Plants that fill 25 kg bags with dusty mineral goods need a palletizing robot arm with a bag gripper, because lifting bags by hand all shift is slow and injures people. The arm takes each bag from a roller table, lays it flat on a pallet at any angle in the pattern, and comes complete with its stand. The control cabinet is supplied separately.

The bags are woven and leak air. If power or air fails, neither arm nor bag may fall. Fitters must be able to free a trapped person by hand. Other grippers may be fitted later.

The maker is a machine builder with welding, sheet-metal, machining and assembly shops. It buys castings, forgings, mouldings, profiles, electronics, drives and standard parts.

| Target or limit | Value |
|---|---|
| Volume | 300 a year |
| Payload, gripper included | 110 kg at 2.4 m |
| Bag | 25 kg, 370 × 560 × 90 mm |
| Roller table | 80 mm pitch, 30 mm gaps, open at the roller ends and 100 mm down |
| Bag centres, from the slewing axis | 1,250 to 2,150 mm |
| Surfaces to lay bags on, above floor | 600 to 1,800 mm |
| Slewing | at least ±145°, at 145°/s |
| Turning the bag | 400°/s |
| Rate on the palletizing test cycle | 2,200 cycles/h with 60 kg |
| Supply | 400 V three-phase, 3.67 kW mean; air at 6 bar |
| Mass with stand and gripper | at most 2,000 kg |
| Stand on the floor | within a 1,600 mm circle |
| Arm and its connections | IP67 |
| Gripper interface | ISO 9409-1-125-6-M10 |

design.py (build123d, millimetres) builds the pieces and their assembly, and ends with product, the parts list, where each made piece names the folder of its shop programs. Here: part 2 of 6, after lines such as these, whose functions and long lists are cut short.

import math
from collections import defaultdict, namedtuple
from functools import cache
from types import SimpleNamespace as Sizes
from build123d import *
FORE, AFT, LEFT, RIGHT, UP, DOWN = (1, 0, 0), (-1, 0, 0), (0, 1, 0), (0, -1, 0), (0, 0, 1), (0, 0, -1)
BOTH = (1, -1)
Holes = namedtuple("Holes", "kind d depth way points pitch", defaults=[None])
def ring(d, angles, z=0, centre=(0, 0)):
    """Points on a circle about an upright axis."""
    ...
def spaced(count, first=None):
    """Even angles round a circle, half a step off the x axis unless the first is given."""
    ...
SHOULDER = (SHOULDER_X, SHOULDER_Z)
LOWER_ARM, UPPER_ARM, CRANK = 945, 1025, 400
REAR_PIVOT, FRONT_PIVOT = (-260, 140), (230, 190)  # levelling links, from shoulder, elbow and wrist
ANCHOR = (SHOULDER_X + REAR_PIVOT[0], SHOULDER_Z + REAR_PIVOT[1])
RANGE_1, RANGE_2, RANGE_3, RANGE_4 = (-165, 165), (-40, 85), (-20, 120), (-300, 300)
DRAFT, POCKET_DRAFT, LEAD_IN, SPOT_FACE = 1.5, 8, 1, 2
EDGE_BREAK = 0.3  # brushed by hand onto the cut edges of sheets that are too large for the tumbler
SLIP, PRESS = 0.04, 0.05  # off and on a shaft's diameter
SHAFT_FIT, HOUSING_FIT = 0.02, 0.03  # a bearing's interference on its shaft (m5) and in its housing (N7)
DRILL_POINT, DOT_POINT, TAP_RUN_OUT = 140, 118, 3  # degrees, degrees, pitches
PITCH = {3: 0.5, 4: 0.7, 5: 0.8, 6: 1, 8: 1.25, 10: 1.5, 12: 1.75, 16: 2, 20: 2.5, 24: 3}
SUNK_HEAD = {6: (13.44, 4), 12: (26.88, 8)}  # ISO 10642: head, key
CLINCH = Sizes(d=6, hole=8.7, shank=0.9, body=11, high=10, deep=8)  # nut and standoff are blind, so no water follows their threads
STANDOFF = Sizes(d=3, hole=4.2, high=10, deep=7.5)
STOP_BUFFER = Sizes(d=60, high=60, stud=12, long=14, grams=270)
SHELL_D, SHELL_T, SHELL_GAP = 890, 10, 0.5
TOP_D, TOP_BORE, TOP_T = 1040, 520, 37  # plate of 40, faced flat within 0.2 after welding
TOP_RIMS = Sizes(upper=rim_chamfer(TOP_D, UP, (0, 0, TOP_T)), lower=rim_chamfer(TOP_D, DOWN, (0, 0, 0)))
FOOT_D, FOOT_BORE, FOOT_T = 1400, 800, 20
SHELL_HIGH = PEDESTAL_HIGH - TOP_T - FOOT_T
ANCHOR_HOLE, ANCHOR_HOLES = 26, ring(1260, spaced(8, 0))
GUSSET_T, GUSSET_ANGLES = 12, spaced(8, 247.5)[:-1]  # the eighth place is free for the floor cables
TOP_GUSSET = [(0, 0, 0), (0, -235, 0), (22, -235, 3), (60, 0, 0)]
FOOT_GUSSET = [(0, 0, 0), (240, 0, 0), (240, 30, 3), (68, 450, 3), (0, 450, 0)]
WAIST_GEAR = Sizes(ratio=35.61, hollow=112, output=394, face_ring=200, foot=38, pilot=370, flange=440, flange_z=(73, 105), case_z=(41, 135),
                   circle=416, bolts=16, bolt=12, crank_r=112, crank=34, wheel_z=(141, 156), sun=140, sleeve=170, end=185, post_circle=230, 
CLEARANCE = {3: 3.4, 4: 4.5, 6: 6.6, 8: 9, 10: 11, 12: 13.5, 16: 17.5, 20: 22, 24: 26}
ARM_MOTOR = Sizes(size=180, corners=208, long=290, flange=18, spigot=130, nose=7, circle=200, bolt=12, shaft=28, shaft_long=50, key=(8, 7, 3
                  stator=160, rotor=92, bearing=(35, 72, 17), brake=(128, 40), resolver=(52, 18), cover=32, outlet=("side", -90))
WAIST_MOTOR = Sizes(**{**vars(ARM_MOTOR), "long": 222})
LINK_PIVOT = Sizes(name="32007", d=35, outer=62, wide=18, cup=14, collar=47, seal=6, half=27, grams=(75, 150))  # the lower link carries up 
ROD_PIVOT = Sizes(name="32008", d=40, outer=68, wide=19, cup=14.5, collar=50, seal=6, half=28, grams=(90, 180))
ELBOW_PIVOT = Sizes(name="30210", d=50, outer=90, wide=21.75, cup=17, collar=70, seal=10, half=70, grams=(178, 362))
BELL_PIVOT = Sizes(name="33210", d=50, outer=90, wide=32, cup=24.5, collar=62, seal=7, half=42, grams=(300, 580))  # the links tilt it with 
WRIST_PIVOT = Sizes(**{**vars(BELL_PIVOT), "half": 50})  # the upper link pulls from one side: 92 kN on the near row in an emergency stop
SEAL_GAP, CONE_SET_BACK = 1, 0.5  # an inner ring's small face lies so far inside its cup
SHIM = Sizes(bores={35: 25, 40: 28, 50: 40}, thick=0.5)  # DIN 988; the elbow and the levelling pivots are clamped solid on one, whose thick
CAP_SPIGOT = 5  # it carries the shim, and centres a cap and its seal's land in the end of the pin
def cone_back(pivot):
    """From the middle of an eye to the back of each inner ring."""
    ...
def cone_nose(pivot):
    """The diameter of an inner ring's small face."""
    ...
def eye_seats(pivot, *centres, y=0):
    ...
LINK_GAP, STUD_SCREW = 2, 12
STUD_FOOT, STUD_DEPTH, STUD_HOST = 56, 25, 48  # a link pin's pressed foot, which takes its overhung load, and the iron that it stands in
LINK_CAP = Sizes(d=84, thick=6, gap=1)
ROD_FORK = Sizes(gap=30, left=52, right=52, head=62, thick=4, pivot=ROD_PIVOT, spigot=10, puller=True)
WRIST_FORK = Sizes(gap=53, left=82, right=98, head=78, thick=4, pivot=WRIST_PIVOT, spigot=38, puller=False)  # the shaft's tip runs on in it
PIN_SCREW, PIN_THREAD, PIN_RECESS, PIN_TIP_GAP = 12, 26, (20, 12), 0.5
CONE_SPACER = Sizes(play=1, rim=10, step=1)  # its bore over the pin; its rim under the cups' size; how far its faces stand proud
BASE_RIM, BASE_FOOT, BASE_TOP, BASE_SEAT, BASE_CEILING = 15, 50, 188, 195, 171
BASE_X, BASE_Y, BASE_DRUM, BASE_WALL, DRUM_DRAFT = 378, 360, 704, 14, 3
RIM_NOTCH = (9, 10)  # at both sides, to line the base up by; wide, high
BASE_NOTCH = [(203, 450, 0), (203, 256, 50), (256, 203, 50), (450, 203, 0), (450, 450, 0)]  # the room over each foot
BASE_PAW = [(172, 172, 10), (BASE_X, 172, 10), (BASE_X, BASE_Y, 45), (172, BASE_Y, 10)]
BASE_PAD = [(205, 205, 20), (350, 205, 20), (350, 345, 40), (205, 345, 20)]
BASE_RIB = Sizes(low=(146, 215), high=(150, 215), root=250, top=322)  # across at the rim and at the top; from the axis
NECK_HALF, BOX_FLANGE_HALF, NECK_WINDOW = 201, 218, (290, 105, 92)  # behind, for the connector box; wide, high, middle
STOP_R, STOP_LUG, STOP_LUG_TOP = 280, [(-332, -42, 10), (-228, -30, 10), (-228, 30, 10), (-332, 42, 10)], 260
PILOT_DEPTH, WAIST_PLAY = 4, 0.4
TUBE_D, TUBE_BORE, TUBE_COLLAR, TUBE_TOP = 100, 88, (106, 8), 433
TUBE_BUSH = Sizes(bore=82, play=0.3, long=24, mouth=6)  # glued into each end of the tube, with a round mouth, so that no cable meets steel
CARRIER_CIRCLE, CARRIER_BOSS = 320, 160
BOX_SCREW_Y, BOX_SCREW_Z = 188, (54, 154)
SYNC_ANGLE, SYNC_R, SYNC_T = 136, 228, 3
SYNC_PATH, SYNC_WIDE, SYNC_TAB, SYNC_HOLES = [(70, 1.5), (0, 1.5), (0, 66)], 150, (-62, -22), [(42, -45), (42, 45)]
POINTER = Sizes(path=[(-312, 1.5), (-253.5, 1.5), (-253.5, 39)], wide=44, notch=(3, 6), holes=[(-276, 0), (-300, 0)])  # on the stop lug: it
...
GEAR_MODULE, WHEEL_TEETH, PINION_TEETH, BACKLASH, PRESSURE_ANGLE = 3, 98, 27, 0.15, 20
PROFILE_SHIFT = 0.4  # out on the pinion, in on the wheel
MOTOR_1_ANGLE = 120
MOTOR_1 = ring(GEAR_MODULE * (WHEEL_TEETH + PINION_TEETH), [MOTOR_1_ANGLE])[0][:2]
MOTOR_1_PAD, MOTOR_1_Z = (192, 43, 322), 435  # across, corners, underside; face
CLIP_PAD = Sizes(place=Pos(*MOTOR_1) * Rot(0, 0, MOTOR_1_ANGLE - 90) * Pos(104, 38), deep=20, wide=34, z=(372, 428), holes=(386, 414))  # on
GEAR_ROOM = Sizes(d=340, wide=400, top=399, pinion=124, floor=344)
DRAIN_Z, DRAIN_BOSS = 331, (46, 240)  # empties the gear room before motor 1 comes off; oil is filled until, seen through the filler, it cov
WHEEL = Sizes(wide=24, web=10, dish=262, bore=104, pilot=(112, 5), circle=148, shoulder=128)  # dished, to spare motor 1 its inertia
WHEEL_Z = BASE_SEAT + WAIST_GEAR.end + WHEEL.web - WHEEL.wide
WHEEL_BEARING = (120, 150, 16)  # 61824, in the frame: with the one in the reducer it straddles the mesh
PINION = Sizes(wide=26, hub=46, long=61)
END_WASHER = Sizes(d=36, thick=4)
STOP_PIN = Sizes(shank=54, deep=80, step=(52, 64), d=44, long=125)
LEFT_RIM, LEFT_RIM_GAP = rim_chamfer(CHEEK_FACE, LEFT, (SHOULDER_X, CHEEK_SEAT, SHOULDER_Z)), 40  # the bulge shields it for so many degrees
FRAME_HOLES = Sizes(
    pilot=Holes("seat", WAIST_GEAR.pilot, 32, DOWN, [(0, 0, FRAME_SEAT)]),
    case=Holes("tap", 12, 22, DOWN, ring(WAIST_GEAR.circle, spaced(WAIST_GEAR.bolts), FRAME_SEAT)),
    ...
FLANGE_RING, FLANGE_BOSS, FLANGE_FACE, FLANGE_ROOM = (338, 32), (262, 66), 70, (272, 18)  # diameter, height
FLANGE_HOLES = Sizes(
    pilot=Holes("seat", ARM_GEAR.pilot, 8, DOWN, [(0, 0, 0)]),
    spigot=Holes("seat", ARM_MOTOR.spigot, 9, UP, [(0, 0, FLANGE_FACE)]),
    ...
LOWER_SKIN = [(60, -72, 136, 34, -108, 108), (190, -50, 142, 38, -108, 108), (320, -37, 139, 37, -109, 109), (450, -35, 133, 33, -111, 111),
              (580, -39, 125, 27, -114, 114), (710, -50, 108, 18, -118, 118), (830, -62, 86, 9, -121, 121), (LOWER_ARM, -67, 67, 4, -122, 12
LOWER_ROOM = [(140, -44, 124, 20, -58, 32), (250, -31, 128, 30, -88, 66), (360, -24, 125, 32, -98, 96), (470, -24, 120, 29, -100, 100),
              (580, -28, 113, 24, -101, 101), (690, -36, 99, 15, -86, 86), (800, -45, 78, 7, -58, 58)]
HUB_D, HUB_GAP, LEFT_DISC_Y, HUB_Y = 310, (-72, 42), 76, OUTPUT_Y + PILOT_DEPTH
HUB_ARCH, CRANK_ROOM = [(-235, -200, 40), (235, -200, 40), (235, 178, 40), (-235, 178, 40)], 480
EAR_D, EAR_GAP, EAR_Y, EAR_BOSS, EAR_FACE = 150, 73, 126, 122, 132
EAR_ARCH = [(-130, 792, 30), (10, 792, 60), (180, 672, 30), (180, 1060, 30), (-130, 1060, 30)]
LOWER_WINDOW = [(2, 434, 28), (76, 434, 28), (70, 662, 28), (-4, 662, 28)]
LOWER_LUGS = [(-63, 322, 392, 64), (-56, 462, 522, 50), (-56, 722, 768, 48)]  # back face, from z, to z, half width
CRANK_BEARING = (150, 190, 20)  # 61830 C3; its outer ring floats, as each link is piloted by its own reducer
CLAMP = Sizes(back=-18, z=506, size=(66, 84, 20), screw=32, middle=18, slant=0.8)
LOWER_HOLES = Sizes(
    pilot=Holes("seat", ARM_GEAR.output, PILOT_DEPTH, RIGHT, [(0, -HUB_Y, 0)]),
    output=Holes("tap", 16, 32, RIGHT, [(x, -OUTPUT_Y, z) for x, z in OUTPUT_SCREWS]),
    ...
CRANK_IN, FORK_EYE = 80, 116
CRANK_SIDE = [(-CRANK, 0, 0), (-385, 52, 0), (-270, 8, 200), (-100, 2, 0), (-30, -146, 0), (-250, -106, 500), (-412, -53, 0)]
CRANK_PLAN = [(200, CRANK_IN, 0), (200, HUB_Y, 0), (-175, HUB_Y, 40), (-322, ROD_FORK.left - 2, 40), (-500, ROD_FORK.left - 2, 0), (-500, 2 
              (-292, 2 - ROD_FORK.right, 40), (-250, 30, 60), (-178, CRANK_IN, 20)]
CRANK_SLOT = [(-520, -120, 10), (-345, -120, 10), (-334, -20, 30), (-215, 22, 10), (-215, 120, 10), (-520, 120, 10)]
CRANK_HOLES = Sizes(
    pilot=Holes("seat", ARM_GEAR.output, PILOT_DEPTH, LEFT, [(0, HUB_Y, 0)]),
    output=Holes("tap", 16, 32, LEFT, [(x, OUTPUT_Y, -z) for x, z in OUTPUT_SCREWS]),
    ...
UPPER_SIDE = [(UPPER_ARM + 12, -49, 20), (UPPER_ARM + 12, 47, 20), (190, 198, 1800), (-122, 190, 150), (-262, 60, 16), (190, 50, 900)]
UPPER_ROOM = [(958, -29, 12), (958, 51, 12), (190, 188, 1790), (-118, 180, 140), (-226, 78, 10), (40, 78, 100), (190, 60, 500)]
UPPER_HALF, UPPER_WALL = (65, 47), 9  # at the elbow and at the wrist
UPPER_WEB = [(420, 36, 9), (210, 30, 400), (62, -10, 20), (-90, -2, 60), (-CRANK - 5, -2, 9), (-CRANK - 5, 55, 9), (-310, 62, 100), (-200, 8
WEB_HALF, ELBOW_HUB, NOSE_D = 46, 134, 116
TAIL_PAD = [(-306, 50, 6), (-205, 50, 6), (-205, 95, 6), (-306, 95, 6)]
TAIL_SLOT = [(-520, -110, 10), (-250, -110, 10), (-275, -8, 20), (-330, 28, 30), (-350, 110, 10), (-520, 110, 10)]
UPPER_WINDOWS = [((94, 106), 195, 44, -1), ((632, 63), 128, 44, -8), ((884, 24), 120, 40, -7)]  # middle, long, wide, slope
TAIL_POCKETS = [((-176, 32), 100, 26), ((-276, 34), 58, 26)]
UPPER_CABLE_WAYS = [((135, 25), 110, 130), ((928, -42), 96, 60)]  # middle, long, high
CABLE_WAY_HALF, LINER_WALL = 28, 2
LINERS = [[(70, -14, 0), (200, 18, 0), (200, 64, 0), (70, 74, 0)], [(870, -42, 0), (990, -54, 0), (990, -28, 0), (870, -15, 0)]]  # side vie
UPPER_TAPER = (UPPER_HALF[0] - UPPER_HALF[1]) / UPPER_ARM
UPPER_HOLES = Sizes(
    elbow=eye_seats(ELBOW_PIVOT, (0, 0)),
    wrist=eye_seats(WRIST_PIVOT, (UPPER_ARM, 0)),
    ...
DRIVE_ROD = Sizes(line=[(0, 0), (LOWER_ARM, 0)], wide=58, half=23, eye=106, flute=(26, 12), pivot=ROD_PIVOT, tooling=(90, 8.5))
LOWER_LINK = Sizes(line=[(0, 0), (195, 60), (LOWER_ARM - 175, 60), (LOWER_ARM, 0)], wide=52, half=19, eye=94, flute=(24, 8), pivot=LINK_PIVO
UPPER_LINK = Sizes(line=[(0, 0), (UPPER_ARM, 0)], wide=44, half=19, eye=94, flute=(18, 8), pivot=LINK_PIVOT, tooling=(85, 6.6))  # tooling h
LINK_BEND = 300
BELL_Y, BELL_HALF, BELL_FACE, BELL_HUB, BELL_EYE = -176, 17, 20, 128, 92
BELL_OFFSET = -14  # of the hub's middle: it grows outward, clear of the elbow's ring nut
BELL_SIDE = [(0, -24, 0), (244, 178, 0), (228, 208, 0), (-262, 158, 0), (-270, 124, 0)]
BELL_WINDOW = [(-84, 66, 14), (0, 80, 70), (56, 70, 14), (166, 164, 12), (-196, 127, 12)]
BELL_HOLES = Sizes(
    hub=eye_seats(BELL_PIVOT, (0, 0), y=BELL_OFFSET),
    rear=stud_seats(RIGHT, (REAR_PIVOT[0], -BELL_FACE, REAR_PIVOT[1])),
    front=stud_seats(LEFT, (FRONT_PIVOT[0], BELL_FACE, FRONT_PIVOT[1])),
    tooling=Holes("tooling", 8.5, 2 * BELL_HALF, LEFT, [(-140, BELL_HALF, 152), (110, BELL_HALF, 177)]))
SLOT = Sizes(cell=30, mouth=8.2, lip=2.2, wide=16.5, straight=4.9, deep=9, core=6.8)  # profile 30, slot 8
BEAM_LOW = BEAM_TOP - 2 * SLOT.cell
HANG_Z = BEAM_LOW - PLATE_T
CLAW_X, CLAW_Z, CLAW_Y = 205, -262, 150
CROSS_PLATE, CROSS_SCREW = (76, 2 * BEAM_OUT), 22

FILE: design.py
SHAFT = Sizes(d=32, shoulder=26, key=(6, 6, 14), key_depth=3.5, fit=0.01)  # seats k5
CYLINDER = Sizes(bore=63, stroke=50, e=75, body=171, cap=40.5, collar=(45, 27), rod=20, out=37, eye=32, clevis=(32, 64), nut=8)  # ISO 15552, with ISO 8140 clevis
ROD_CLEVIS, REAR_CLEVIS = Sizes(wide=32, gap=16), Sizes(wide=70, gap=40)  # ISO 8140 for M16 x 1.5; ISO 15552 MP2 for bore 63
AIR_PORT = Sizes(d=16.66, pitch=1.337, deep=10, out=18, pilot=20, pilot_out=10)  # G3/8
HORN = 70  # at 6 bar it shuts a claw with 122 N m; the bag opens it with 19 N m at rest and 106 N m in an emergency stop
CLAW_SWING = 2 * math.degrees(math.asin(CYLINDER.stroke / 2 / HORN))
HORN_AT = (CYLINDER.stroke / 2, HORN * math.cos(math.radians(CLAW_SWING / 2)))
BAR_AT, BAR_LONG = (38, -246), 600  # the tine bar, from the claw's shaft
CLAW_SIDE = [(4, 22, 0), (80, -50, 90), (80, -261, 6), (25, -261, 6), (25, -221, 3), (53, -203, 20), (53, -60, 62), (-10, -18, 0)]
CLAW_HUB, HORN_EYE, CLEVIS_PIN = 50, 30, 16
BAR_GROOVE = 3  # the tine bar is solid, as the tines twist it
TINE = Sizes(d=10, pitch=80, count=8, drop=35, bend=20, long=228, pin=4, into=SLOT.cell - BAR_GROOVE)  # cold-drawn rod
HANGER_Y, SLIDE_Z, SLIDE_LONG, SLIDE_SCREWS = 88, -102, 200, (40, 110)  # from the claw's shaft
HANGER = [(-33, HANG_Z - CLAW_Z, 0), (33, HANG_Z - CLAW_Z, 0), (33, 8, 30), (122, -88, 16), (122, -120, 14), (26, -120, 14), (20, -60, 20), (-33, -22, 30)]
SIDE_PLATE = Sizes(x=188, t=6, long=490, top=-344, low=-543)
CYLINDER_LONG = CYLINDER.eye + CYLINDER.body + CYLINDER.out + CYLINDER.stroke + CYLINDER.nut + CYLINDER.clevis[1]  # pin to pin, claw shut
LUG_X, CYLINDER_Z = CLAW_X + HORN_AT[0] - CYLINDER_LONG, CLAW_Z + HORN_AT[1]
LUG_SCREW, LUG_FOOT = 26, LUG_X + CLAW_X - CROSS_PLATE[0] / 2  # the foot butts on the other claw's cross plate
LUG_WIDE = REAR_CLEVIS.gap - 0.5
PAD_CYLINDER = Sizes(size=(48, 112, 190), stroke=125, out=100, guide=(16, 39), rod=16, yoke=(44, 110, 12), screws=[(s * 15, t * 20) for s in BOTH for t in BOTH])
PAD = Sizes(wide=130, long=440, t=3, lip=18)
BAG = (372, 560, 90)
BAG_LOW = CLAW_Z + BAR_AT[1] - SLOT.cell / 2 - TINE.drop + TINE.d / 2
PAD_Z = BAG_LOW + BAG[2]
DECK = Sizes(x=378, long=250, screw=113, unit_y=-80, holes=[(s * 70, t * 40) for s in BOTH for t in BOTH])
JUNCTION_BOX, VALVE_BLOCK = (180, 150, 68), (170, 104, 14)
SENSOR_PLATE = [(151, BEAM_LOW + 28, 4), (151, -237, 4), (236, -237, 4), (236, -198, 4), (306, -198, 4), (306, BEAM_LOW + 28, 4)]
SENSOR_PLATE_SCREWS, DISTANCE_SLEEVE = [(166, BEAM_LOW + 15), (246, BEAM_LOW + 15)], (6.4, 18, 38)
RANGE_SENSOR = Sizes(size=(76, 32, 66), at=(187, -229), holes=[(-24, 22), (24, 22)], window=(24, 20))  # its one window looks down between side plate, tine bar and two tines
LIMIT_SWITCH = Sizes(size=(56, 30, 44), at=(273, -171), holes=[(-16, 10), (16, 10)], lever=(105, -52), roller=34)


# ================================================================ features that many pieces share
def corner_edges(corners, closed=True):
    """Lines and arcs through corners (x, y, radius)."""
    points, turns = [Vector(c[0], c[1]) for c in corners], []
    for k, (p, c) in enumerate(zip(points, corners)):
        if not c[2]:
            turns.append([p])
            continue
        a, b = (points[k - 1] - p).normalized(), (points[(k + 1) % len(points)] - p).normalized()
        half = math.acos(a.dot(b)) / 2
        turns.append([p + a * (c[2] / math.tan(half)), p + (a + b).normalized() * (c[2] / math.sin(half) - c[2]), p + b * (c[2] / math.tan(half))])
    edges = []
    for k, turn in enumerate(turns):
        if len(turn) == 3:
            edges.append(Edge.make_three_point_arc(*turn))
        if closed or k + 1 < len(turns):
            edges.append(Edge.make_line(turn[-1], turns[(k + 1) % len(turns)][0]))
    return edges


def outline(corners, eyes=(), blend=0):
    """A face through corners (x, y, radius), with round eyes (centre, diameter) blended in."""
    area = sum(a[0] * b[1] - a[1] * b[0] for a, b in zip(corners, [*corners[1:], corners[0]]))
    with BuildSketch() as sketch:
        add(Face(Wire(corner_edges(corners if area > 0 else corners[::-1]))))
        for centre, d in eyes:
            with Locations(centre):
                Circle(d / 2)
        if blend:
            fillet(kinks(sketch.face()), blend)
    return sketch.face()


def kinks(face):
    """The vertices at which an outline isn't smooth."""
    ways = lambda v: [e.tangent_at(t) for e in face.edges() for t in (0, 1) if (e.position_at(t) - Vector(v)).length < 1e-4]
    return [v for v in face.vertices() if abs(ways(v)[0].dot(ways(v)[1])) < 0.9999]


def disc(d, centre=(0, 0)):
    return Face(Wire.make_circle(d / 2)).moved(Pos(*centre))


def oblong(long, wide, r, centre=(0, 0), angle=0):
    return outline([(s * long / 2, t * wide / 2, r) for s, t in ((-1, -1), (1, -1), (1, 1), (-1, 1))]).moved(Pos(*centre) * Rot(0, 0, angle))


def oval(centre, long, wide, angle=0):
    with BuildSketch() as sketch:
        with Locations(centre):
            SlotOverall(long, wide, rotation=angle)
    return sketch.face()


def octagon(size, corners, r=4):
    cut = corners / math.sqrt(2) - size / 2
    return outline([(*tuple(Vector(size / 2, s * cut).rotate(Axis.Z, a))[:2], r) for a in spaced(4, 0) for s in (-1, 1)])


def band(line, wide, bend, end=0):
    """Corners of a strip of even width along a line of points; bend is the radius of its middle, end that of its four corners."""
    points = [Vector(*p) for p in line]
    ways = [(b - a).normalized() for a, b in zip(points, points[1:])]
    sides = {1: [], -1: []}
    for p, a, b in zip(points, [ways[0], *ways], [*ways, ways[-1]]):
        across, turn = Vector(-a.Y - b.Y, a.X + b.X) / (1 + a.dot(b)), a.cross(b).Z
        for s in BOTH:
            q = p + across * (s * wide / 2)
            sides[s].append((q.X, q.Y, bend - s * math.copysign(wide / 2, turn) if abs(turn) > 1e-9 else end))
    return sides[-1] + sides[1][::-1]


def boss(face, z0, z1, draft=DRAFT, edge=0):
    """A face raised from z0 to z1, drafted toward z1, with its far edge rounded."""
    with BuildPart() as part:
        extrude(face, abs(z1 - z0), taper=draft)
        if edge:
            fillet(part.faces().sort_by(Axis.Z)[-1].edges(), edge)
    solid = part.solid()
    return (solid if z1 > z0 else solid.mirror(Plane.XY)).moved(Pos(0, 0, z0))


def slab(face, y0, y1, draft=DRAFT, edge=0):
    """A side view (x, z) raised from y0 to y1."""
    return boss(face, -y0, -y1, draft, edge).moved(Rot(90, 0, 0))


def twin(face, right, left=None, draft=DRAFT, edge=0):
    """A side view raised to both sides of the parting at y = 0."""
    return slab(face, 0, -abs(right), draft, edge).fuse(slab(face, 0, left or right, draft, edge))


def turned(profile, arc=360):
    """A solid of revolution about z through (diameter, z)."""
    with BuildPart() as part:
        with BuildSketch(Plane.XZ):
            add(outline([(d / 2, z, 0) for d, z in profile]))
        revolve(axis=Axis.Z, revolution_arc=arc)
    return part.part


def sleeve(bore, d, z0, z1):
    return turned([(bore, z0), (d, z0), (d, z1), (bore, z1)])


def facing(point, way):
    """The place at a point whose z points along way, with x kept forward where it can be."""
    return Plane(origin=point, x_dir=next(x for x in (FORE, LEFT, UP) if abs(Vector(x).dot(Vector(way))) < 1e-9), z_dir=way).location


def hole_sets(holes):
    """All the sets of holes in a table, a list or one set."""
    if isinstance(holes, Holes):
        return [holes]
    return [h for some in (vars(holes).values() if isinstance(holes, Sizes) else holes) for h in hole_sets(some)]


def pitch_of(h):
    return h.pitch or PITCH[h.d]


def tap_drill(h):
    return round((h.d - pitch_of(h)) * 20) / 20


def countersink(h):
    return next(head for d, (head, _) in SUNK_HEAD.items() if CLEARANCE[d] == h.d)


def rim_form(h, arc=360):
    return turned([(h.d - 2 * h.depth, 0), (h.d + h.depth, 0), (h.d + h.depth, -1.5 * h.depth)], arc)


def hole_form(h):
    """The room of one hole, from its mouth at z = 0 down."""
    if h.kind == "rim":
        return rim_form(h)
    point = lambda d, z: [(d, -z), (0, -z - d / 2 / math.tan(math.radians((DOT_POINT if h.kind == "dot" else DRILL_POINT) / 2)))]
    mouth = [(h.d + 2 * LEAD_IN, 0), (h.d, -LEAD_IN)] if h.kind == "seat" else [(h.d, 0)]
    floor = [(0, -h.depth)]
    if h.kind == "sunk":
        mouth = [(countersink(h), 0), (h.d, (h.d - countersink(h)) / 2)]
    if h.kind in ("blind", "dot"):
        floor = point(h.d, h.depth)[1:]
    if h.kind == "tap":
        floor = [(tap_drill(h), -h.depth), *point(tap_drill(h), h.depth + TAP_RUN_OUT * pitch_of(h))]
    if h.kind == "ream":
        floor = [(h.d - 0.2, -h.depth), *point(h.d - 0.2, h.depth + 2)]
    return turned([(0, 0), *mouth, (h.d, -h.depth), *floor])


def bore(holes):
    """Cuts holes in the part that is being built."""
    for h in hole_sets(holes):
        form = hole_form(h)
        add([form.moved(facing(p, h.way)) for p in h.points], mode=Mode.SUBTRACT)


def pierced(face, *rounds):
    """A face with round holes (diameter, centres)."""
    with BuildSketch() as sketch:
        add(face)
        for d, centres in rounds:
            with Locations(*[tuple(c[:2]) for c in centres]):
                Circle(d / 2, mode=Mode.SUBTRACT)
    return sketch.face()


def deburred(sheet, thick):
    """Breaks the square edges round the outline of a flat or bent sheet, on both its sides."""
    faces = defaultdict(list)
    square = lambda edge, a, b: abs(a.normal_at(edge @ 0.5).dot(b.normal_at(edge @ 0.5))) < 0.01
    with BuildPart() as part:
        add(sheet)
        for face in part.faces():
            for edge in face.outer_wire().edges():
                faces[edge].append(face)
        chamfer([edge for edge, pair in faces.items() if len(pair) == 2 and abs(edge.length - thick) > 0.01 and square(edge, *pair)], EDGE_BREAK)
    return part.part


def plate(face, thick, holes=()):
    with BuildPart() as part:
        extrude(face, thick)
        bore(holes)
    return part.part


def fold_section(path, t):
    """The section of a bent sheet; the inside radius is its thickness."""
    return outline(band(path, t, 1.5 * t))


# ================================================================ pedestal
def foot_blank():
    return pierced(disc(FOOT_D), (FOOT_BORE, [(0, 0)]), (ANCHOR_HOLE, ANCHOR_HOLES))


def make_pedestal_foot():
    return deburred(plate(foot_blank(), FOOT_T), FOOT_T)


def top_blank():
    return pierced(disc(TOP_D), (TOP_BORE, [(0, 0)]))


def make_pedestal_top():
    return plate(top_blank(), TOP_T, [TOP_HOLES, TOP_RIMS])


def make_pedestal_shell():
    with BuildPart() as part:
        with BuildSketch():
            Circle(SHELL_D / 2)
            Circle(SHELL_D / 2 - SHELL_T, mode=Mode.SUBTRACT)
            with Locations((-SHELL_D / 2, 0)):
                Rectangle(4 * SHELL_T, SHELL_GAP, mode=Mode.SUBTRACT)  # the welded seam
        extrude(amount=SHELL_HIGH)
        chamfer(part.edges().filter_by(GeomType.CIRCLE), EDGE_BREAK)
    return part.part


def make_top_gusset():
    return plate(outline(TOP_GUSSET), GUSSET_T)


def make_foot_gusset():
    return deburred(plate(outline(FOOT_GUSSET), GUSSET_T), GUSSET_T)


# ================================================================ base and connector box
def base_rib(reach):
    """A buttress beside a foot, reaching out along y."""
    rib = BASE_RIB
    with BuildPart() as part:
        for z, (near, far), out in ((BASE_RIM, rib.low, reach - 1), (BASE_TOP - 3, rib.high, rib.top)):
            with BuildSketch(Plane.XY.offset(z)):
                add(outline([(near - 40, rib.root, 8), (far, rib.root, 8), (far, out, 8), (near, out, 14)]))
        loft(ruled=True)
    return part.solid()


@cache
def base_skin():
    corners = lambda solid: [solid, solid.mirror(Plane.XZ), solid.mirror(Plane.YZ), solid.rotate(Axis.Z, 180)]
    front_rib = base_rib(BASE_X).rotate(Axis.Z, -90)
    with BuildPart() as part:
        add(boss(disc(BASE_DRUM), BASE_RIM, BASE_TOP, DRUM_DRAFT, 14))
        add([*corners(base_rib(BASE_Y)), front_rib, front_rib.mirror(Plane.XZ)])
        add(corners(boss(outline(BASE_NOTCH), BASE_TOP + 1, BASE_FOOT - 10)), mode=Mode.SUBTRACT)
        add(corners(boss(outline(BASE_PAW), BASE_RIM, BASE_FOOT, 3, 6)))
        add(corners(boss(outline(BASE_PAD), BASE_RIM, 0, 5)))
        add(boss(oblong(200, 2 * NECK_HALF, 12, (-BASE_X + 60, 0)), BASE_RIM, BASE_TOP, edge=6))
        add(boss(oblong(50, 2 * BOX_FLANGE_HALF, 12, (-BASE_X, 0)), BASE_RIM, BASE_TOP, edge=6))
        split(bisect_by=Plane.YZ.offset(-BASE_X))
        add(boss(disc(WAIST_GEAR.output + 22), BASE_TOP, BASE_SEAT + PILOT_DEPTH, 10))
        add(boss(outline(STOP_LUG), BASE_TOP, STOP_LUG_TOP, 2, 5))
        add([boss(oblong(56, 46, 8, p[:2], a), BASE_TOP, BASE_SEAT, 10) for s in BOTH for a in (s * 30, s * 55, s * 80, s * 105) for p in ring(2 * STOP_R, [a])])  # pads for extra stops
    return part.part


@cache
def base_room():
    wide, high, middle = NECK_WINDOW
    with BuildPart() as part:
        add(boss(disc(BASE_DRUM - 2 * BASE_WALL), BASE_RIM, BASE_CEILING, DRUM_DRAFT, 12))
        add([boss(outline(BASE_NOTCH).moved(Rot(0, 0, a) * Pos(-BASE_WALL, -BASE_WALL)), BASE_TOP, 0) for a in spaced(4, 0)], mode=Mode.SUBTRACT)
        add(boss(oblong(200, 2 * (BOX_SCREW_Y - BASE_WALL), 20, (100 + BASE_WALL - BASE_X, 0)), BASE_RIM, BASE_CEILING - 2, 2, 12))
        add(boss(disc(CARRIER_CIRCLE + 50), BASE_CEILING, CARRIER_BOSS, 10), mode=Mode.SUBTRACT)
        with BuildSketch(Plane.YZ.offset(-BASE_X - 30)):
            add(oblong(wide, high, 25, (0, middle)))
        extrude(amount=200)
        add(boss(oblong(RIM_NOTCH[0], BASE_DRUM + 12, 0), BASE_RIM, BASE_RIM + RIM_NOTCH[1], 10))
    return part.part


def make_base():
    with BuildPart() as part:
        add(base_skin())
        add(base_room(), mode=Mode.SUBTRACT)
        bore(BASE_HOLES)
    return part.part


def make_box_side():
    with BuildPart() as part:
        extrude(fold_section(BOX_PATH, BOX_T), BOX_HIGH / 2, both=True)
        bore(Holes("drill", CLEARANCE[8], BOX_T, FORE, [(-BASE_X, BOX_SCREW_Y, z - BOX_MIDDLE) for z in BOX_SCREW_Z]))
    return part.part


def both_sides(half):
    return outline(half + [(x, -y, r) for x, y, r in half[::-1]])


def box_plan(front=-BASE_X, back=BOX_END, margin=1, corner=0):
    return both_sides([(front, BOX_FLANGE_HALF - 2 + margin, 2), (BOX_KNEE, BOX_HALF + margin, 4), (back, BOX_HALF + margin, corner)])


def box_floor_blank():
    posts = [(unit.at[0] + x, unit.at[1] + y) for unit, holes in ((MEASURING_BOARD, [h[::-1] for h in MEASURING_BOARD.holes]), (BATTERY, BATTERY.holes)) for x, y in holes]
    return pierced(box_plan(), (STANDOFF.hole, posts), (EARTH_STUD.d, EARTH_STUD.floor))


def make_box_floor():
    return plate(box_floor_blank(), BOX_T)


def rim_blank(hole):
    return pierced(box_plan() - both_sides(RIM_WINDOW), (hole, LID_SCREWS))


def make_box_rim():
    return plate(rim_blank(CLINCH.hole), BOX_T)


def make_lid_gasket():
    return plate(rim_blank(GASKET.ring[1]), GASKET.thick)


def box_lid_sheet():
    with BuildPart() as part:
        extrude(pierced(box_plan(LID_FRONT, LID_BACK, 6, 20), (CLEARANCE[6], LID_SCREWS), (EARTH_STUD.d, [EARTH_STUD.lid])), BOX_T)
        add(slab(fold_section(LID_PATH, BOX_T), LID_LIP_HALF, -LID_LIP_HALF, 0))  # a drip edge over the plugs
    return part.part


def make_box_lid():
    return deburred(box_lid_sheet(), BOX_T)


def gland_plate_blank():
    return pierced(oblong(2 * GLAND_HALF, BOX_HIGH, 0, (0, BOX_MIDDLE)), (GLAND.hole, GLANDS), (EARTH_GLAND.hole, [EARTH_GLAND.at]))


def make_gland_plate():
    return plate(gland_plate_blank(), BOX_T)


def panel_outline():
    """The back of the box, in (y, z)."""
    return oblong(2 * BOX_HALF + BOX_T, BOX_HIGH + 2 * BOX_T, 2, (0, BOX_MIDDLE))


def box_back_blank(hole):
    return pierced(panel_outline() - oblong(*PANEL_WINDOW, 8, (0, BOX_MIDDLE)), (hole, PANEL_SCREWS))


def make_box_back():
    return plate(box_back_blank(CLINCH.hole), BOX_T)


def make_panel_gasket():
    return plate(box_back_blank(GASKET.ring[1]), GASKET.thick)


def connector_panel_blank():
    y, z = BRAKE_BOARD.at
    return pierced(panel_outline() - [oblong(*han.cut, 2, han.at) for han in (POWER_HAN, TOOL_HAN)], (CLEARANCE[6], PANEL_SCREWS), (BULKHEAD.hole, BULKHEAD_AT.values()),
                   (CLEARANCE[4], HAN_SCREWS), (EARTH_STUD.d, [EARTH_STUD.panel]), (STANDOFF.hole, [(y + u, z + v) for u, v in BRAKE_BOARD.holes]), (BUTTON.hole, BUTTON.at))


def make_connector_panel():
    return deburred(plate(connector_panel_blank(), BOX_T), BOX_T)


def make_sync_bracket():
    with BuildPart() as part:
        add(slab(fold_section(SYNC_PATH, SYNC_T), *SYNC_TAB, 0))
        extrude(outline([(x, s * SYNC_WIDE / 2, 0) for x, s in ((2 * SYNC_T, -1), (SYNC_PATH[0][0], -1), (SYNC_PATH[0][0], 1), (2 * SYNC_T, 1))]), SYNC_T)
        bore(Holes("drill", CLEARANCE[6], SYNC_T, UP, [(*c, SYNC_T) for c in SYNC_HOLES]))
    return part.part


def make_sync_plate():
    (x, top), (wide, deep) = POINTER.path[-1], POINTER.notch
    with BuildPart() as part:
        add(slab(fold_section(POINTER.path, SYNC_T), POINTER.wide / 2, -POINTER.wide / 2, 0))
        with Locations((x, 0, top)):
            Box(2 * SYNC_T, wide, 2 * deep, mode=Mode.SUBTRACT)
        bore(Holes("drill", CLEARANCE[6], SYNC_T, UP, [(*c, SYNC_T) for c in POINTER.holes]))
    return part.part


def board_blank(board):
    return pierced(oblong(*board.size, 0), (3.2, board.holes))


def make_brake_board():
    return plate(board_blank(BRAKE_BOARD), BOARD_T)


def make_measuring_board():
    return plate(board_blank(MEASURING_BOARD), BOARD_T)


def cable_tube_profile():
    low, top, (collar, high) = CARRIER_BOSS - BASE_SEAT, TUBE_TOP - BASE_SEAT, TUBE_COLLAR
    return [(TUBE_BORE, low), (TUBE_D - 2, low), (TUBE_D + PRESS, low + 2), (TUBE_D + PRESS, 0), (collar, 0), (collar, high), (TUBE_D, high), (TUBE_D, top - 5),
            (TUBE_D - 4, top), (TUBE_BORE, top)]


def make_cable_tube():
    # Guards the harness through the middle of axis 1, and is pressed in with sealant, as oil stands round it
    return turned(cable_tube_profile())


def tube_bush_profile():
    b, d = TUBE_BUSH, TUBE_BORE - TUBE_BUSH.play
    return [(b.bore, 1 - b.long), (b.bore + 2, -b.long), (d - 2, -b.long), (d, 1 - b.long), (d, 0), (TUBE_D, 0), (TUBE_D, b.mouth), (b.bore, b.mouth)]


def make_tube_bush():
    with BuildPart() as part:
        add(turned(tube_bush_profile()))
        fillet(part.faces().sort_by(Axis.Z)[-1].inner_wires()[0].edges(), TUBE_BUSH.mouth)
    return part.part


# ================================================================ frame and the gears of axis 1
def stop_block(s):
    near, far = STOP_BLOCK.r - STOP_BLOCK.margin, STOP_BLOCK.r + STOP_BLOCK.margin
    return slab(outline([(*on_stop_block(r, t), 2) for r, t in ((near, 1), (far, 1), (far, -1), (near, -1))]), s * (CHEEK_OUT - 12), s * STOP_BLOCK.inner, 0)


@cache
def frame_skin():
    across, corner, under = MOTOR_1_PAD
    with BuildPart() as part:
        add(boss(disc(RING_D), FRAME_SEAT, RING_TOP, 0))
        add(turned([(0, RING_TOP), (RING_D, RING_TOP), (DRUM_D, RING_TOP + 16), (0, RING_TOP + 16)]))
        add(boss(disc(DRUM_D), RING_TOP, DECK_TOP, 0, 10))
        add(boss(oblong(across, across, corner, MOTOR_1, MOTOR_1_ANGLE), MOTOR_1_Z, under, 0, 16))
        add(boss(oblong(RATING_PAD.wide, RATING_PAD.deep, 8, (0, (RATING_PAD.deep - RING_D) / 2 - 1)), *RATING_PAD.z, 0, 3))
        add(boss(oblong(MARK_PAD.wide, MARK_PAD.wide, 5, (MARK_PAD.x + MARK_PAD.wide / 2, 0)), *MARK_PAD.z, 0, 4))
        add(boss(oblong(CLIP_PAD.deep, CLIP_PAD.wide, 5, (-CLIP_PAD.deep / 2, 0)), *CLIP_PAD.z, 0, 3).moved(CLIP_PAD.place))
        add(slab(disc(DRAIN_BOSS[0], (0, DRAIN_Z)), DRUM_D / 2 - 10, DRAIN_BOSS[1], edge=4))
        add(boss(disc(COLLAR_D), GEAR_ROOM.top, COLLAR_TOP, 0, 4))
        add(boss(outline(FLOOR), *FLOOR_Z, 0, 5))
        add(twin(outline(NOSE), NOSE_HALF, edge=5))
        add(boss(disc(NOSE_BOSS, (STOP_R, 0)), *NOSE_Z, 0))
        for s, cheek in ((1, LEFT_CHEEK), (-1, RIGHT_CHEEK)):
            add(slab(outline(cheek), s * CHEEK_IN, s * CHEEK_OUT, edge=9))
            add(slab(disc(CHEEK_BOSS, SHOULDER), s * CHEEK_ROOT, s * CHEEK_SEAT, CHEEK_DRAFT))
            add(stop_block(s))
        add(slab(disc(96, ANCHOR), -CHEEK_OUT + 10, -ANCHOR_Y, 5))
        add(slab(outline(BULGE), CHEEK_OUT - 14, BULGE_Y, edge=14))
    return part.part

@cache
def frame_rooms():
    """The oil room of axis 1, the hollow in the left cheek, the cable windows, the pockets in the nose, the lifting eyes and the room beside the buffers."""
    (eye, d), (relief, deep) = LIFTING_EYE, STOP_BLOCK.relief
    return [boss(disc(GEAR_ROOM.d), FRAME_SEAT - 10, GEAR_ROOM.floor + 4, 0) + boss(disc(GEAR_ROOM.wide), GEAR_ROOM.floor + 4, GEAR_ROOM.top, 0, 16),
            boss(disc(GEAR_ROOM.pinion, MOTOR_1), MOTOR_1_Z + 10, GEAR_ROOM.floor, 0, 8),
            slab(outline(BULGE_ROOM), CHEEK_IN - 1, BULGE_Y - 14, edge=8) - stop_block(1),
            slab(disc(FLANGE_RING[0] + 44, SHOULDER), BULGE_Y + 1, CHEEK_SEAT, 2),
            slab(oval(*LEFT_WINDOW), BULGE_Y + 1, BULGE_Y - 30, 3),
            slab(oval(*RIGHT_WINDOW), -CHEEK_OUT - 1, -CHEEK_IN + 1, 3),
            boss(oblong(NOSE_POCKET.long, NOSE_POCKET.wide, 20, (NOSE_POCKET.x, 0)), NOSE_POCKET.floor + 60, NOSE_POCKET.floor, 3, 6),
            *[slab(oval(*NOSE_RECESS), s * (NOSE_HALF + 1), s * (NOSE_HALF - NOSE_RECESS_DEEP), POCKET_DRAFT, 3) for s in BOTH],
            *[slab(disc(d, eye), s * (CHEEK_OUT + 1), s * (CHEEK_IN - 1), 3) for s in BOTH],
            *[slab(oblong(STOP_BUFFER.high - 14, relief, 12, on_stop_block(STOP_BLOCK.r, t, STOP_BUFFER.high / 2 + 4), stop_angle(t)), s * (CHEEK_IN - 1), s * (CHEEK_IN + deep), POCKET_DRAFT, 3)
              for s in BOTH for t in BOTH]]


def make_frame():
    with BuildPart() as part:
        add(frame_skin())
        add(frame_rooms(), mode=Mode.SUBTRACT)
        bore(FRAME_HOLES)
        add(rim_form(LEFT_RIM, 360 - 2 * LEFT_RIM_GAP).moved(facing(LEFT_RIM.points[0], LEFT) * Rot(0, 0, 90 + LEFT_RIM_GAP)), mode=Mode.SUBTRACT)
    return part.part


def gear_outline(teeth, shifted):
    """Involute spur teeth, the first on +x."""
    pitch, angle = GEAR_MODULE * teeth / 2, math.radians(PRESSURE_ANGLE)
    base, root, tip = pitch * math.cos(angle), pitch + (shifted - 1.25) * GEAR_MODULE, pitch + (shifted + 1) * GEAR_MODULE
    thick = GEAR_MODULE * (math.pi / 2 + 2 * shifted * math.tan(angle)) - BACKLASH
    involute = lambda a: math.tan(a) - a
    half = lambda r: thick / (2 * pitch) + involute(angle) - involute(math.acos(min(base / r, 1)))
    spot = lambda r, k, s: Vector(r, 0).rotate(Axis.Z, 360 * k / teeth + s * math.degrees(half(r)))
    radii, edges = [root + (tip - root) * i / 5 for i in range(6)], []
    for k in range(teeth):
        edges += [Edge.make_spline([spot(r, k, -1) for r in radii]), Edge.make_line(spot(tip, k, -1), spot(tip, k, 1)),
                  Edge.make_spline([spot(r, k, 1) for r in radii[::-1]]), Edge.make_line(spot(root, k, 1), spot(root, k + 1, -1))]
    return Face(Wire(edges))


WHEEL_HOLES = Holes("drill", CLEARANCE[8], WHEEL.web, UP, ring(WHEEL.circle, spaced(6), WHEEL.wide))


def centre_wheel_profile(rim):
    w, (pilot, deep), d = WHEEL, WHEEL.pilot, WHEEL_BEARING[0] + SHAFT_FIT
    web, seat = w.wide - w.web, GEAR_ROOM.top - WHEEL_Z
    top = seat + WHEEL_BEARING[2]
    return [(w.dish, 0), (rim, 0), (rim, w.wide), (w.shoulder + 2, w.wide), (w.shoulder, w.wide + 1), (w.shoulder, seat), (d, seat), (d, top - LEAD_IN), (d - 2 * LEAD_IN, top), (w.bore, top),
            (w.bore, web + deep), (pilot, web + deep), (pilot, web + LEAD_IN), (pilot + 2 * LEAD_IN, web), (w.dish - 6, web), (w.dish, web - 3)]


def make_centre_wheel():
    with BuildPart() as part:
        add(turned(centre_wheel_profile(WHEEL.dish + 10)))
        extrude(pierced(gear_outline(WHEEL_TEETH, -PROFILE_SHIFT), (WHEEL.dish + 5, [(0, 0)])), WHEEL.wide)
        bore(WHEEL_HOLES)
    return part.part


PINION_KEYWAY = WAIST_MOTOR.shaft / 2 + 3.3  # DIN 6885


def make_waist_pinion():
    with BuildPart() as part:
        extrude(gear_outline(PINION_TEETH, PROFILE_SHIFT), PINION.wide)
        extrude(disc(PINION.hub), PINION.long)
        bore(Holes("seat", WAIST_MOTOR.shaft, PINION.long, UP, [(0, 0, PINION.long)]))
        extrude(oblong(PINION_KEYWAY, WAIST_MOTOR.key[0], 0, (PINION_KEYWAY / 2, 0)), PINION.long, mode=Mode.SUBTRACT)
    return part.part


def end_washer_blank():
    return pierced(disc(END_WASHER.d), (CLEARANCE[8], [(0, 0)]))


def make_end_washer():
    return plate(end_washer_blank(), END_WASHER.thick)


def stop_pin_profile():
    p = STOP_PIN
    return [(0, -p.long), (p.d - 6, -p.long), (p.d, 3 - p.long), (p.d, -p.step[1]), (p.shank - SLIP, -p.step[0]), (p.shank - SLIP, p.deep - 1), (p.shank - 2, p.deep), (0, p.deep)]


STOP_PIN_HOLES = Holes("tap", 12, 28, UP, [(0, 0, STOP_PIN.deep)])


def make_stop_pin():
    with BuildPart() as part:
        add(turned(stop_pin_profile()))
        bore(STOP_PIN_HOLES)
    return part.part


@cache
def motor_flange_skin():
    with BuildPart() as part:
        add(boss(disc(FLANGE_RING[0]), 0, FLANGE_RING[1], edge=3))
        add(boss(disc(FLANGE_BOSS[0]), FLANGE_RING[1], FLANGE_BOSS[1], 5, 5))
        fillet(part.edges().filter_by(GeomType.CIRCLE).filter_by_position(Axis.Z, FLANGE_RING[1] - 0.1, FLANGE_RING[1] + 0.1).sort_by(SortBy.RADIUS)[0], 6)
        add(boss(octagon(ARM_MOTOR.size + 4, ARM_MOTOR.circle + 36), FLANGE_BOSS[1], FLANGE_FACE, 5))
    return part.part


def motor_flange_rooms():
    return [boss(disc(FLANGE_ROOM[0]), -3, FLANGE_ROOM[1], 2, 3), boss(disc(168), FLANGE_ROOM[1], FLANGE_FACE - 16, 20, 6),
            boss(disc(ARM_MOTOR.spigot - 6), FLANGE_FACE - 20, FLANGE_FACE + 3, 2)]


def make_motor_flange():
    with BuildPart() as part:
        add(motor_flange_skin())
        add(motor_flange_rooms(), mode=Mode.SUBTRACT)
        bore(FLANGE_HOLES)
    return part.part


# ================================================================ lower arm, crank and upper arm
def ridged_beam(rows, corner):
    """A smooth beam along z: flat sides, a drafted back and a ridge down the front."""
    with BuildPart() as part:
        for z, back, front, ridge, right, left in rows:
            lean = lambda y: back + abs(y) * math.tan(math.radians(2))
            with BuildSketch(Plane.XY.offset(z)):
                add(outline([(back, 0, 0), (lean(right), right, corner), (front - ridge, right, corner), (front, 0, 0), (front + ridge * left / right, left, corner), (lean(left), left, corner)]))
        loft()
    return part.solid()


def hub_lugs(limits):
    return [outline([(*on_lug(c, limits, s), c[2]) for c in HUB_LUG]) for s in BOTH]


@cache
def lower_arm_skin():
    elbow = (0, LOWER_ARM)
    with BuildPart() as part:
        add(ridged_beam(LOWER_SKIN, 16))
        add(slab(disc(CRANK_ROOM), HUB_Y, LEFT_DISC_Y - 2, 3), mode=Mode.SUBTRACT)
        add(slab(disc(HUB_D), HUB_GAP[0], -HUB_Y, edge=6))
        add([slab(lug, HUB_GAP[0], -HUB_Y, edge=3) for lug in hub_lugs(RANGE_2)])
        add(slab(disc(HUB_D), HUB_GAP[1], LEFT_DISC_Y))
        add(twin(disc(EAR_D, elbow), EAR_Y, edge=3))
        add([slab(disc(EAR_BOSS, elbow), s * EAR_Y, s * EAR_FACE, 10) for s in BOTH])
        for back, z0, z1, half in LOWER_LUGS:
            with BuildSketch(Plane.YZ.offset(back)):
                add(oblong(2 * half, z1 - z0, 8, (0, (z0 + z1) / 2)))
            extrude(amount=35)
    return part.part


@cache
def lower_arm_rooms():
    pad = boss(oblong(40, CLAMP.size[1] + 8, 4, (CLAMP.back - 20, 0)), CLAMP.z - 14, CLAMP.z + 14, 0)  # for the harness clamp
    return [ridged_beam(LOWER_ROOM, 10) - pad, twin(outline(HUB_ARCH), *HUB_GAP, edge=18), twin(outline(EAR_ARCH), EAR_GAP, edge=10),
            twin(outline(LOWER_WINDOW), EAR_Y + 30), slab(disc(CRANK_BEARING[1] - 10), 0, HUB_Y)]


def make_lower_arm():
    with BuildPart() as part:
        add(lower_arm_skin())
        for room in lower_arm_rooms():
            add(room, mode=Mode.SUBTRACT)
        bore(LOWER_HOLES)
    return part.part


def crank_side():
    return outline(CRANK_SIDE, [((0, 0), HUB_D), ((-CRANK, 0), FORK_EYE)], 25)


CRANK_SPIGOT_Y = LEFT_DISC_Y - CRANK_BEARING[2]


@cache
def crank_skin():
    d = CRANK_BEARING[0] + SHAFT_FIT
    with BuildPart() as part:
        add(slab(crank_side(), -ROD_FORK.right, HUB_Y, 0))
        add(boss(outline(CRANK_PLAN), -HUB_D, HUB_D, 0), mode=Mode.INTERSECT)
        walls = [f for f in part.faces() if abs(f.normal_at().Y) < 1e-6]
        fillet([e for e in part.edges() if sum(e in f.edges() for f in walls) == 1], 5)
        add([slab(lug, CRANK_IN, HUB_Y, 0, 3) for lug in hub_lugs(RANGE_3)])
        add([slab(disc(84, (-CRANK, 0)), s * ROD_FORK.gap, s * ROD_FORK.left) for s in BOTH])
        add(twin(outline(CRANK_SLOT), ROD_FORK.gap, draft=0), mode=Mode.SUBTRACT)
        add(turned([(0, CRANK_IN), (d + 12, CRANK_IN), (d + 12, LEFT_DISC_Y), (d, LEFT_DISC_Y), (d, CRANK_SPIGOT_Y + LEAD_IN), (d - 2 * LEAD_IN, CRANK_SPIGOT_Y),
                    (d - 36, CRANK_SPIGOT_Y), (d - 50, CRANK_IN - 2), (0, CRANK_IN - 2)]).moved(Rot(-90, 0, 0)))
    return part.part


def make_crank():
    with BuildPart() as part:
        add(crank_skin())
        bore(CRANK_HOLES)
    return part.part


def tapered_box(corners, inset, edge):
    """The upper arm's box: a side view, drafted from the parting, that narrows toward the wrist."""
    flank = Plane(origin=(0, 0, UPPER_HALF[0] - inset), z_dir=(UPPER_TAPER, 0, 1))
    with BuildPart() as part:
        extrude(outline(corners), UPPER_HALF[0] + 10, taper=DRAFT)
        split(bisect_by=flank, keep=Keep.BOTTOM)
        fillet(part.faces().sort_by(Axis.Z)[-1].edges(), edge)
        mirror(about=Plane.XY)
    return part.solid().moved(Rot(90, 0, 0))


@cache
def upper_arm_skin():
    with BuildPart() as part:
        add(tapered_box(UPPER_SIDE, 0, 13))
        add(twin(outline(UPPER_WEB), WEB_HALF, edge=7))
        add(twin(outline(TAIL_PAD), WEB_HALF - 10, edge=4))
        add(twin(disc(ELBOW_HUB), ELBOW_PIVOT.half))
        add(twin(disc(NOSE_D, (UPPER_ARM, 0)), WRIST_PIVOT.half))
        add(twin(disc(FORK_EYE, (-CRANK, 0)), ROD_FORK.left - 2, edge=3))
        add(twin(disc(86, (-CRANK, 0)), ROD_FORK.left))
        add([slab(disc(30, (x, z)), y - 12, y, 10) for x, y, z in UPPER_HOLES.equipment.points + UPPER_HOLES.bracket.points])
    return part.part


@cache
def upper_arm_rooms():
    return [tapered_box(UPPER_ROOM, UPPER_WALL, 6), twin(outline(TAIL_SLOT), ROD_FORK.gap),
            *[twin(oval(c, long + 3, wide + 3, slope), UPPER_HALF[0] + 30) for c, long, wide, slope in UPPER_WINDOWS],
            *[twin(oblong(long, high, 16, c), CABLE_WAY_HALF, edge=8) for c, long, high in UPPER_CABLE_WAYS], eye_core(ELBOW_PIVOT, (0, 0)), eye_core(WRIST_PIVOT, (UPPER_ARM, 0))]


def eye_core(pivot, centre):
    """The cored hole between two bearing seats."""
    return twin(disc(pivot.outer - 7, centre), pivot.half + 25, draft=1.2)


def tail_pockets():
    return [slab(oval(*pocket), s * (WEB_HALF + 1), s * (WEB_HALF - 11), POCKET_DRAFT, 4) for pocket in TAIL_POCKETS for s in BOTH]


def make_upper_arm():
    with BuildPart() as part:
        add(upper_arm_skin())
        add(tail_pockets(), mode=Mode.SUBTRACT)
        for room in upper_arm_rooms():
            add(room, mode=Mode.SUBTRACT)
        bore(UPPER_HOLES)
    return part.part


def liner(k):
    """Glued into a cable way of the upper arm, it stands over the raw edges at both ends."""
    (x, _), long, high = UPPER_CABLE_WAYS[k]
    with BuildPart() as part:
        with BuildSketch():
            with Locations((x, 0)):
                RectangleRounded(long - 8, 2 * CABLE_WAY_HALF, 8)
            offset(amount=-LINER_WALL, mode=Mode.SUBTRACT)
        extrude(amount=high, both=True)
        add(slab(outline(LINERS[k]), -2 * CABLE_WAY_HALF, 2 * CABLE_WAY_HALF, 0), mode=Mode.INTERSECT)
        fillet([e for f in part.faces() for w in f.inner_wires() for e in w.edges()], LINER_WALL - 0.5)
    return part.part


def make_elbow_liner():
    return liner(0)


def make_wrist_liner():
    return liner(1)


# ================================================================ drive rod, links and bell crank
def from_eyes(link, far):
    """The two points of a link's middle line that lie so far from its eyes."""
    return [tuple(Vector(*a) + (Vector(*b) - Vector(*a)).normalized() * far)[:2] for a, b in (link.line[:2], link.line[:-3:-1])]


def link_skin(link):
    """A fluted bar with an eye at each end."""
    ends, (wide, deep), (first, last) = (link.line[0], link.line[-1]), link.flute, from_eyes(link, link.eye / 2 + 14)
    flute = outline(band([first, *link.line[1:-1], last], wide, LINK_BEND, wide / 2 - 1))
    with BuildPart() as part:
        add(twin(outline(band(link.line, link.wide, LINK_BEND), [(c, link.eye) for c in ends], 60), link.half, edge=5))
        add([twin(disc(link.eye - 12, c), link.pivot.half) for c in ends])
        add([slab(flute, s * link.half, s * (link.half - deep), POCKET_DRAFT, 4) for s in BOTH], mode=Mode.SUBTRACT)
    return part.part


def link_rooms(link):
    return [eye_core(link.pivot, c) for c in (link.line[0], link.line[-1])]


def link_holes(link):
    (far, d), web = link.tooling, link.half - link.flute[1]
    return Sizes(seats=eye_seats(link.pivot, link.line[0], link.line[-1]), tooling=Holes("tooling", d, 2 * web, LEFT, [(x, web, z) for x, z in from_eyes(link, far)]))


def bored_link(link):
    with BuildPart() as part:
        add(link_skin(link))
        add(link_rooms(link), mode=Mode.SUBTRACT)
        bore(link_holes(link))
    return part.part


def make_drive_rod():
    return bored_link(DRIVE_ROD)


def make_lower_link():
    return bored_link(LOWER_LINK)


def make_upper_link():
    return bored_link(UPPER_LINK)


def bell_crank_skin():
    eyes = (REAR_PIVOT, FRONT_PIVOT)
    with BuildPart() as part:
        add(twin(outline(BELL_SIDE, [((0, 0), BELL_HUB), *[(c, BELL_EYE) for c in eyes]], 30), BELL_HALF, edge=5))
        add([slab(outline(BELL_WINDOW), s * BELL_HALF, 0, 3) for s in BOTH], mode=Mode.SUBTRACT)
        add(twin(disc(BELL_HUB - 12), BELL_PIVOT.half - BELL_OFFSET, BELL_PIVOT.half + BELL_OFFSET))
        add([twin(disc(BELL_EYE - 14, REAR_PIVOT), BELL_FACE, STUD_HOST - BELL_FACE), twin(disc(BELL_EYE - 14, FRONT_PIVOT), STUD_HOST - BELL_FACE, BELL_FACE)])
        flutes = [oval((0.53 * x, 0.53 * z), 150, 16, math.degrees(math.atan2(z, x))) for x, z in eyes]
        add([slab(flute, s * BELL_HALF, s * (BELL_HALF - 7), POCKET_DRAFT, 3) for flute in flutes for s in BOTH], mode=Mode.SUBTRACT)
    return part.part


def make_bell_crank():
    with BuildPart() as part:
        add(bell_crank_skin())
        add(eye_core(BELL_PIVOT, (0, 0)), mode=Mode.SUBTRACT)
        bore(BELL_HOLES)
    return part.part


# ================================================================ pins, journals and caps: z runs outward from the middle of the eye
def cap_socket(p, hole, end):
    """The end of a pin, bored for the spigot of its cap."""
    d = SHIM.bores[p.d]
    return [(d + 1, end), (d, end - 0.5), (d, end - CAP_SPIGOT), (hole, end - CAP_SPIGOT)]


def cap_spigot(p, hole):
    d, back = SHIM.bores[p.d] - SLIP, cone_back(p)
    return [(hole, back - CAP_SPIGOT), (d - 1, back - CAP_SPIGOT), (d, back - CAP_SPIGOT + 0.5), (d, back)]


def link_pin_profile():
    p, hole = LINK_PIVOT, CLEARANCE[STUD_SCREW]
    face, back = -p.half - LINK_GAP, cone_back(p)
    foot, end, d = face - STUD_DEPTH, back - SHIM.thick, STUD_FOOT + PRESS
    return [(hole, foot), (STUD_FOOT - 2, foot), (d, foot + 1), (d, face), (p.collar, face), (p.collar, -back - 1), (p.collar - 1, -back), (p.d + SHAFT_FIT, -back),
            (p.d + SHAFT_FIT, end - 1), (p.d - 2, end), *cap_socket(p, hole, end)]


def make_link_pin():
    return turned(link_pin_profile())


LINK_CAP_TOP = LINK_PIVOT.half + LINK_CAP.gap + LINK_CAP.thick


def link_cap_profile():
    p, c, hole, head, top = LINK_PIVOT, LINK_CAP, CLEARANCE[STUD_SCREW], SUNK_HEAD[STUD_SCREW][0], LINK_CAP_TOP
    return [*cap_spigot(p, hole), (p.collar - 1, cone_back(p)), (p.collar, cone_back(p) + 1), (p.collar, top - c.thick), (c.d, top - c.thick), (c.d, top - 2),
            (c.d - 4, top), (head, top), (hole, top - (head - hole) / 2)]


def make_link_cap():
    return turned(link_cap_profile())


def fork_pin_profile(fork):
    p, top = fork.pivot, fork.left + fork.thick
    back = cone_back(p)
    tip = -back - fork.spigot
    return [(0, tip), (p.d - 2, tip), (p.d - SLIP, tip + 1), (p.d - SLIP, back), (p.collar - 1, back), (p.collar, back + 1), (p.collar, fork.gap - 1),
            (p.collar + PRESS, fork.gap), (p.collar + PRESS, fork.left), (fork.head, fork.left), (fork.head, top - 1), (fork.head - 2, top), (0, top)]


def fork_pin_holes(fork):
    puller = [Holes("tap", 16, 20, UP, [(0, 0, fork.left + fork.thick)])] if fork.puller else []
    return [Holes("tap", PIN_SCREW, PIN_THREAD, DOWN, [(0, 0, -cone_back(fork.pivot) - fork.spigot)]), *puller]


def fork_pin(fork):
    with BuildPart() as part:
        add(turned(fork_pin_profile(fork)))
        bore(fork_pin_holes(fork))
    return part.part


def fork_cap_profile(fork):
    """Slides in the fork's second ear, carries the pin's tip and clamps the inner rings."""
    p, top, hole, (recess, deep) = fork.pivot, fork.right + 1 + fork.thick, CLEARANCE[PIN_SCREW], PIN_RECESS
    back = cone_back(p)
    floor = back + fork.spigot + PIN_TIP_GAP
    return [(p.d + 1, back), (p.collar - 1, back), (p.collar - SLIP, back + 1), (p.collar - SLIP, top - fork.thick), (fork.head, top - fork.thick), (fork.head, top - 1),
            (fork.head - 2, top), (recess, top), (recess, top - deep), (hole, top - deep), (hole, floor), (p.d, floor), (p.d, back + 0.5)]


def cone_spacer_profile(p, stock=0):
    """Its rim rests in the eye's cored hole, near enough to the middle for the pin's tip to pick it up."""
    c, half = CONE_SPACER, cone_back(p) - p.wide + CONE_SET_BACK
    hole, face = p.d + c.play, half + stock
    side = [(hole, face - LEAD_IN), (hole + 2 * LEAD_IN, face), (cone_nose(p), face), (cone_nose(p), half - c.step), (p.outer - c.rim, half - c.step)]
    return [(d, -z) for d, z in side] + side[::-1]


def make_rod_spacer():
    return turned(cone_spacer_profile(ROD_PIVOT))


def make_wrist_spacer():
    return turned(cone_spacer_profile(WRIST_PIVOT))


def make_rod_pin():
    return fork_pin(ROD_FORK)


def make_rod_pin_cap():
    return turned(fork_cap_profile(ROD_FORK))


def make_wrist_shaft():
    return fork_pin(WRIST_FORK)


def make_wrist_shaft_cap():
    return turned(fork_cap_profile(WRIST_FORK))
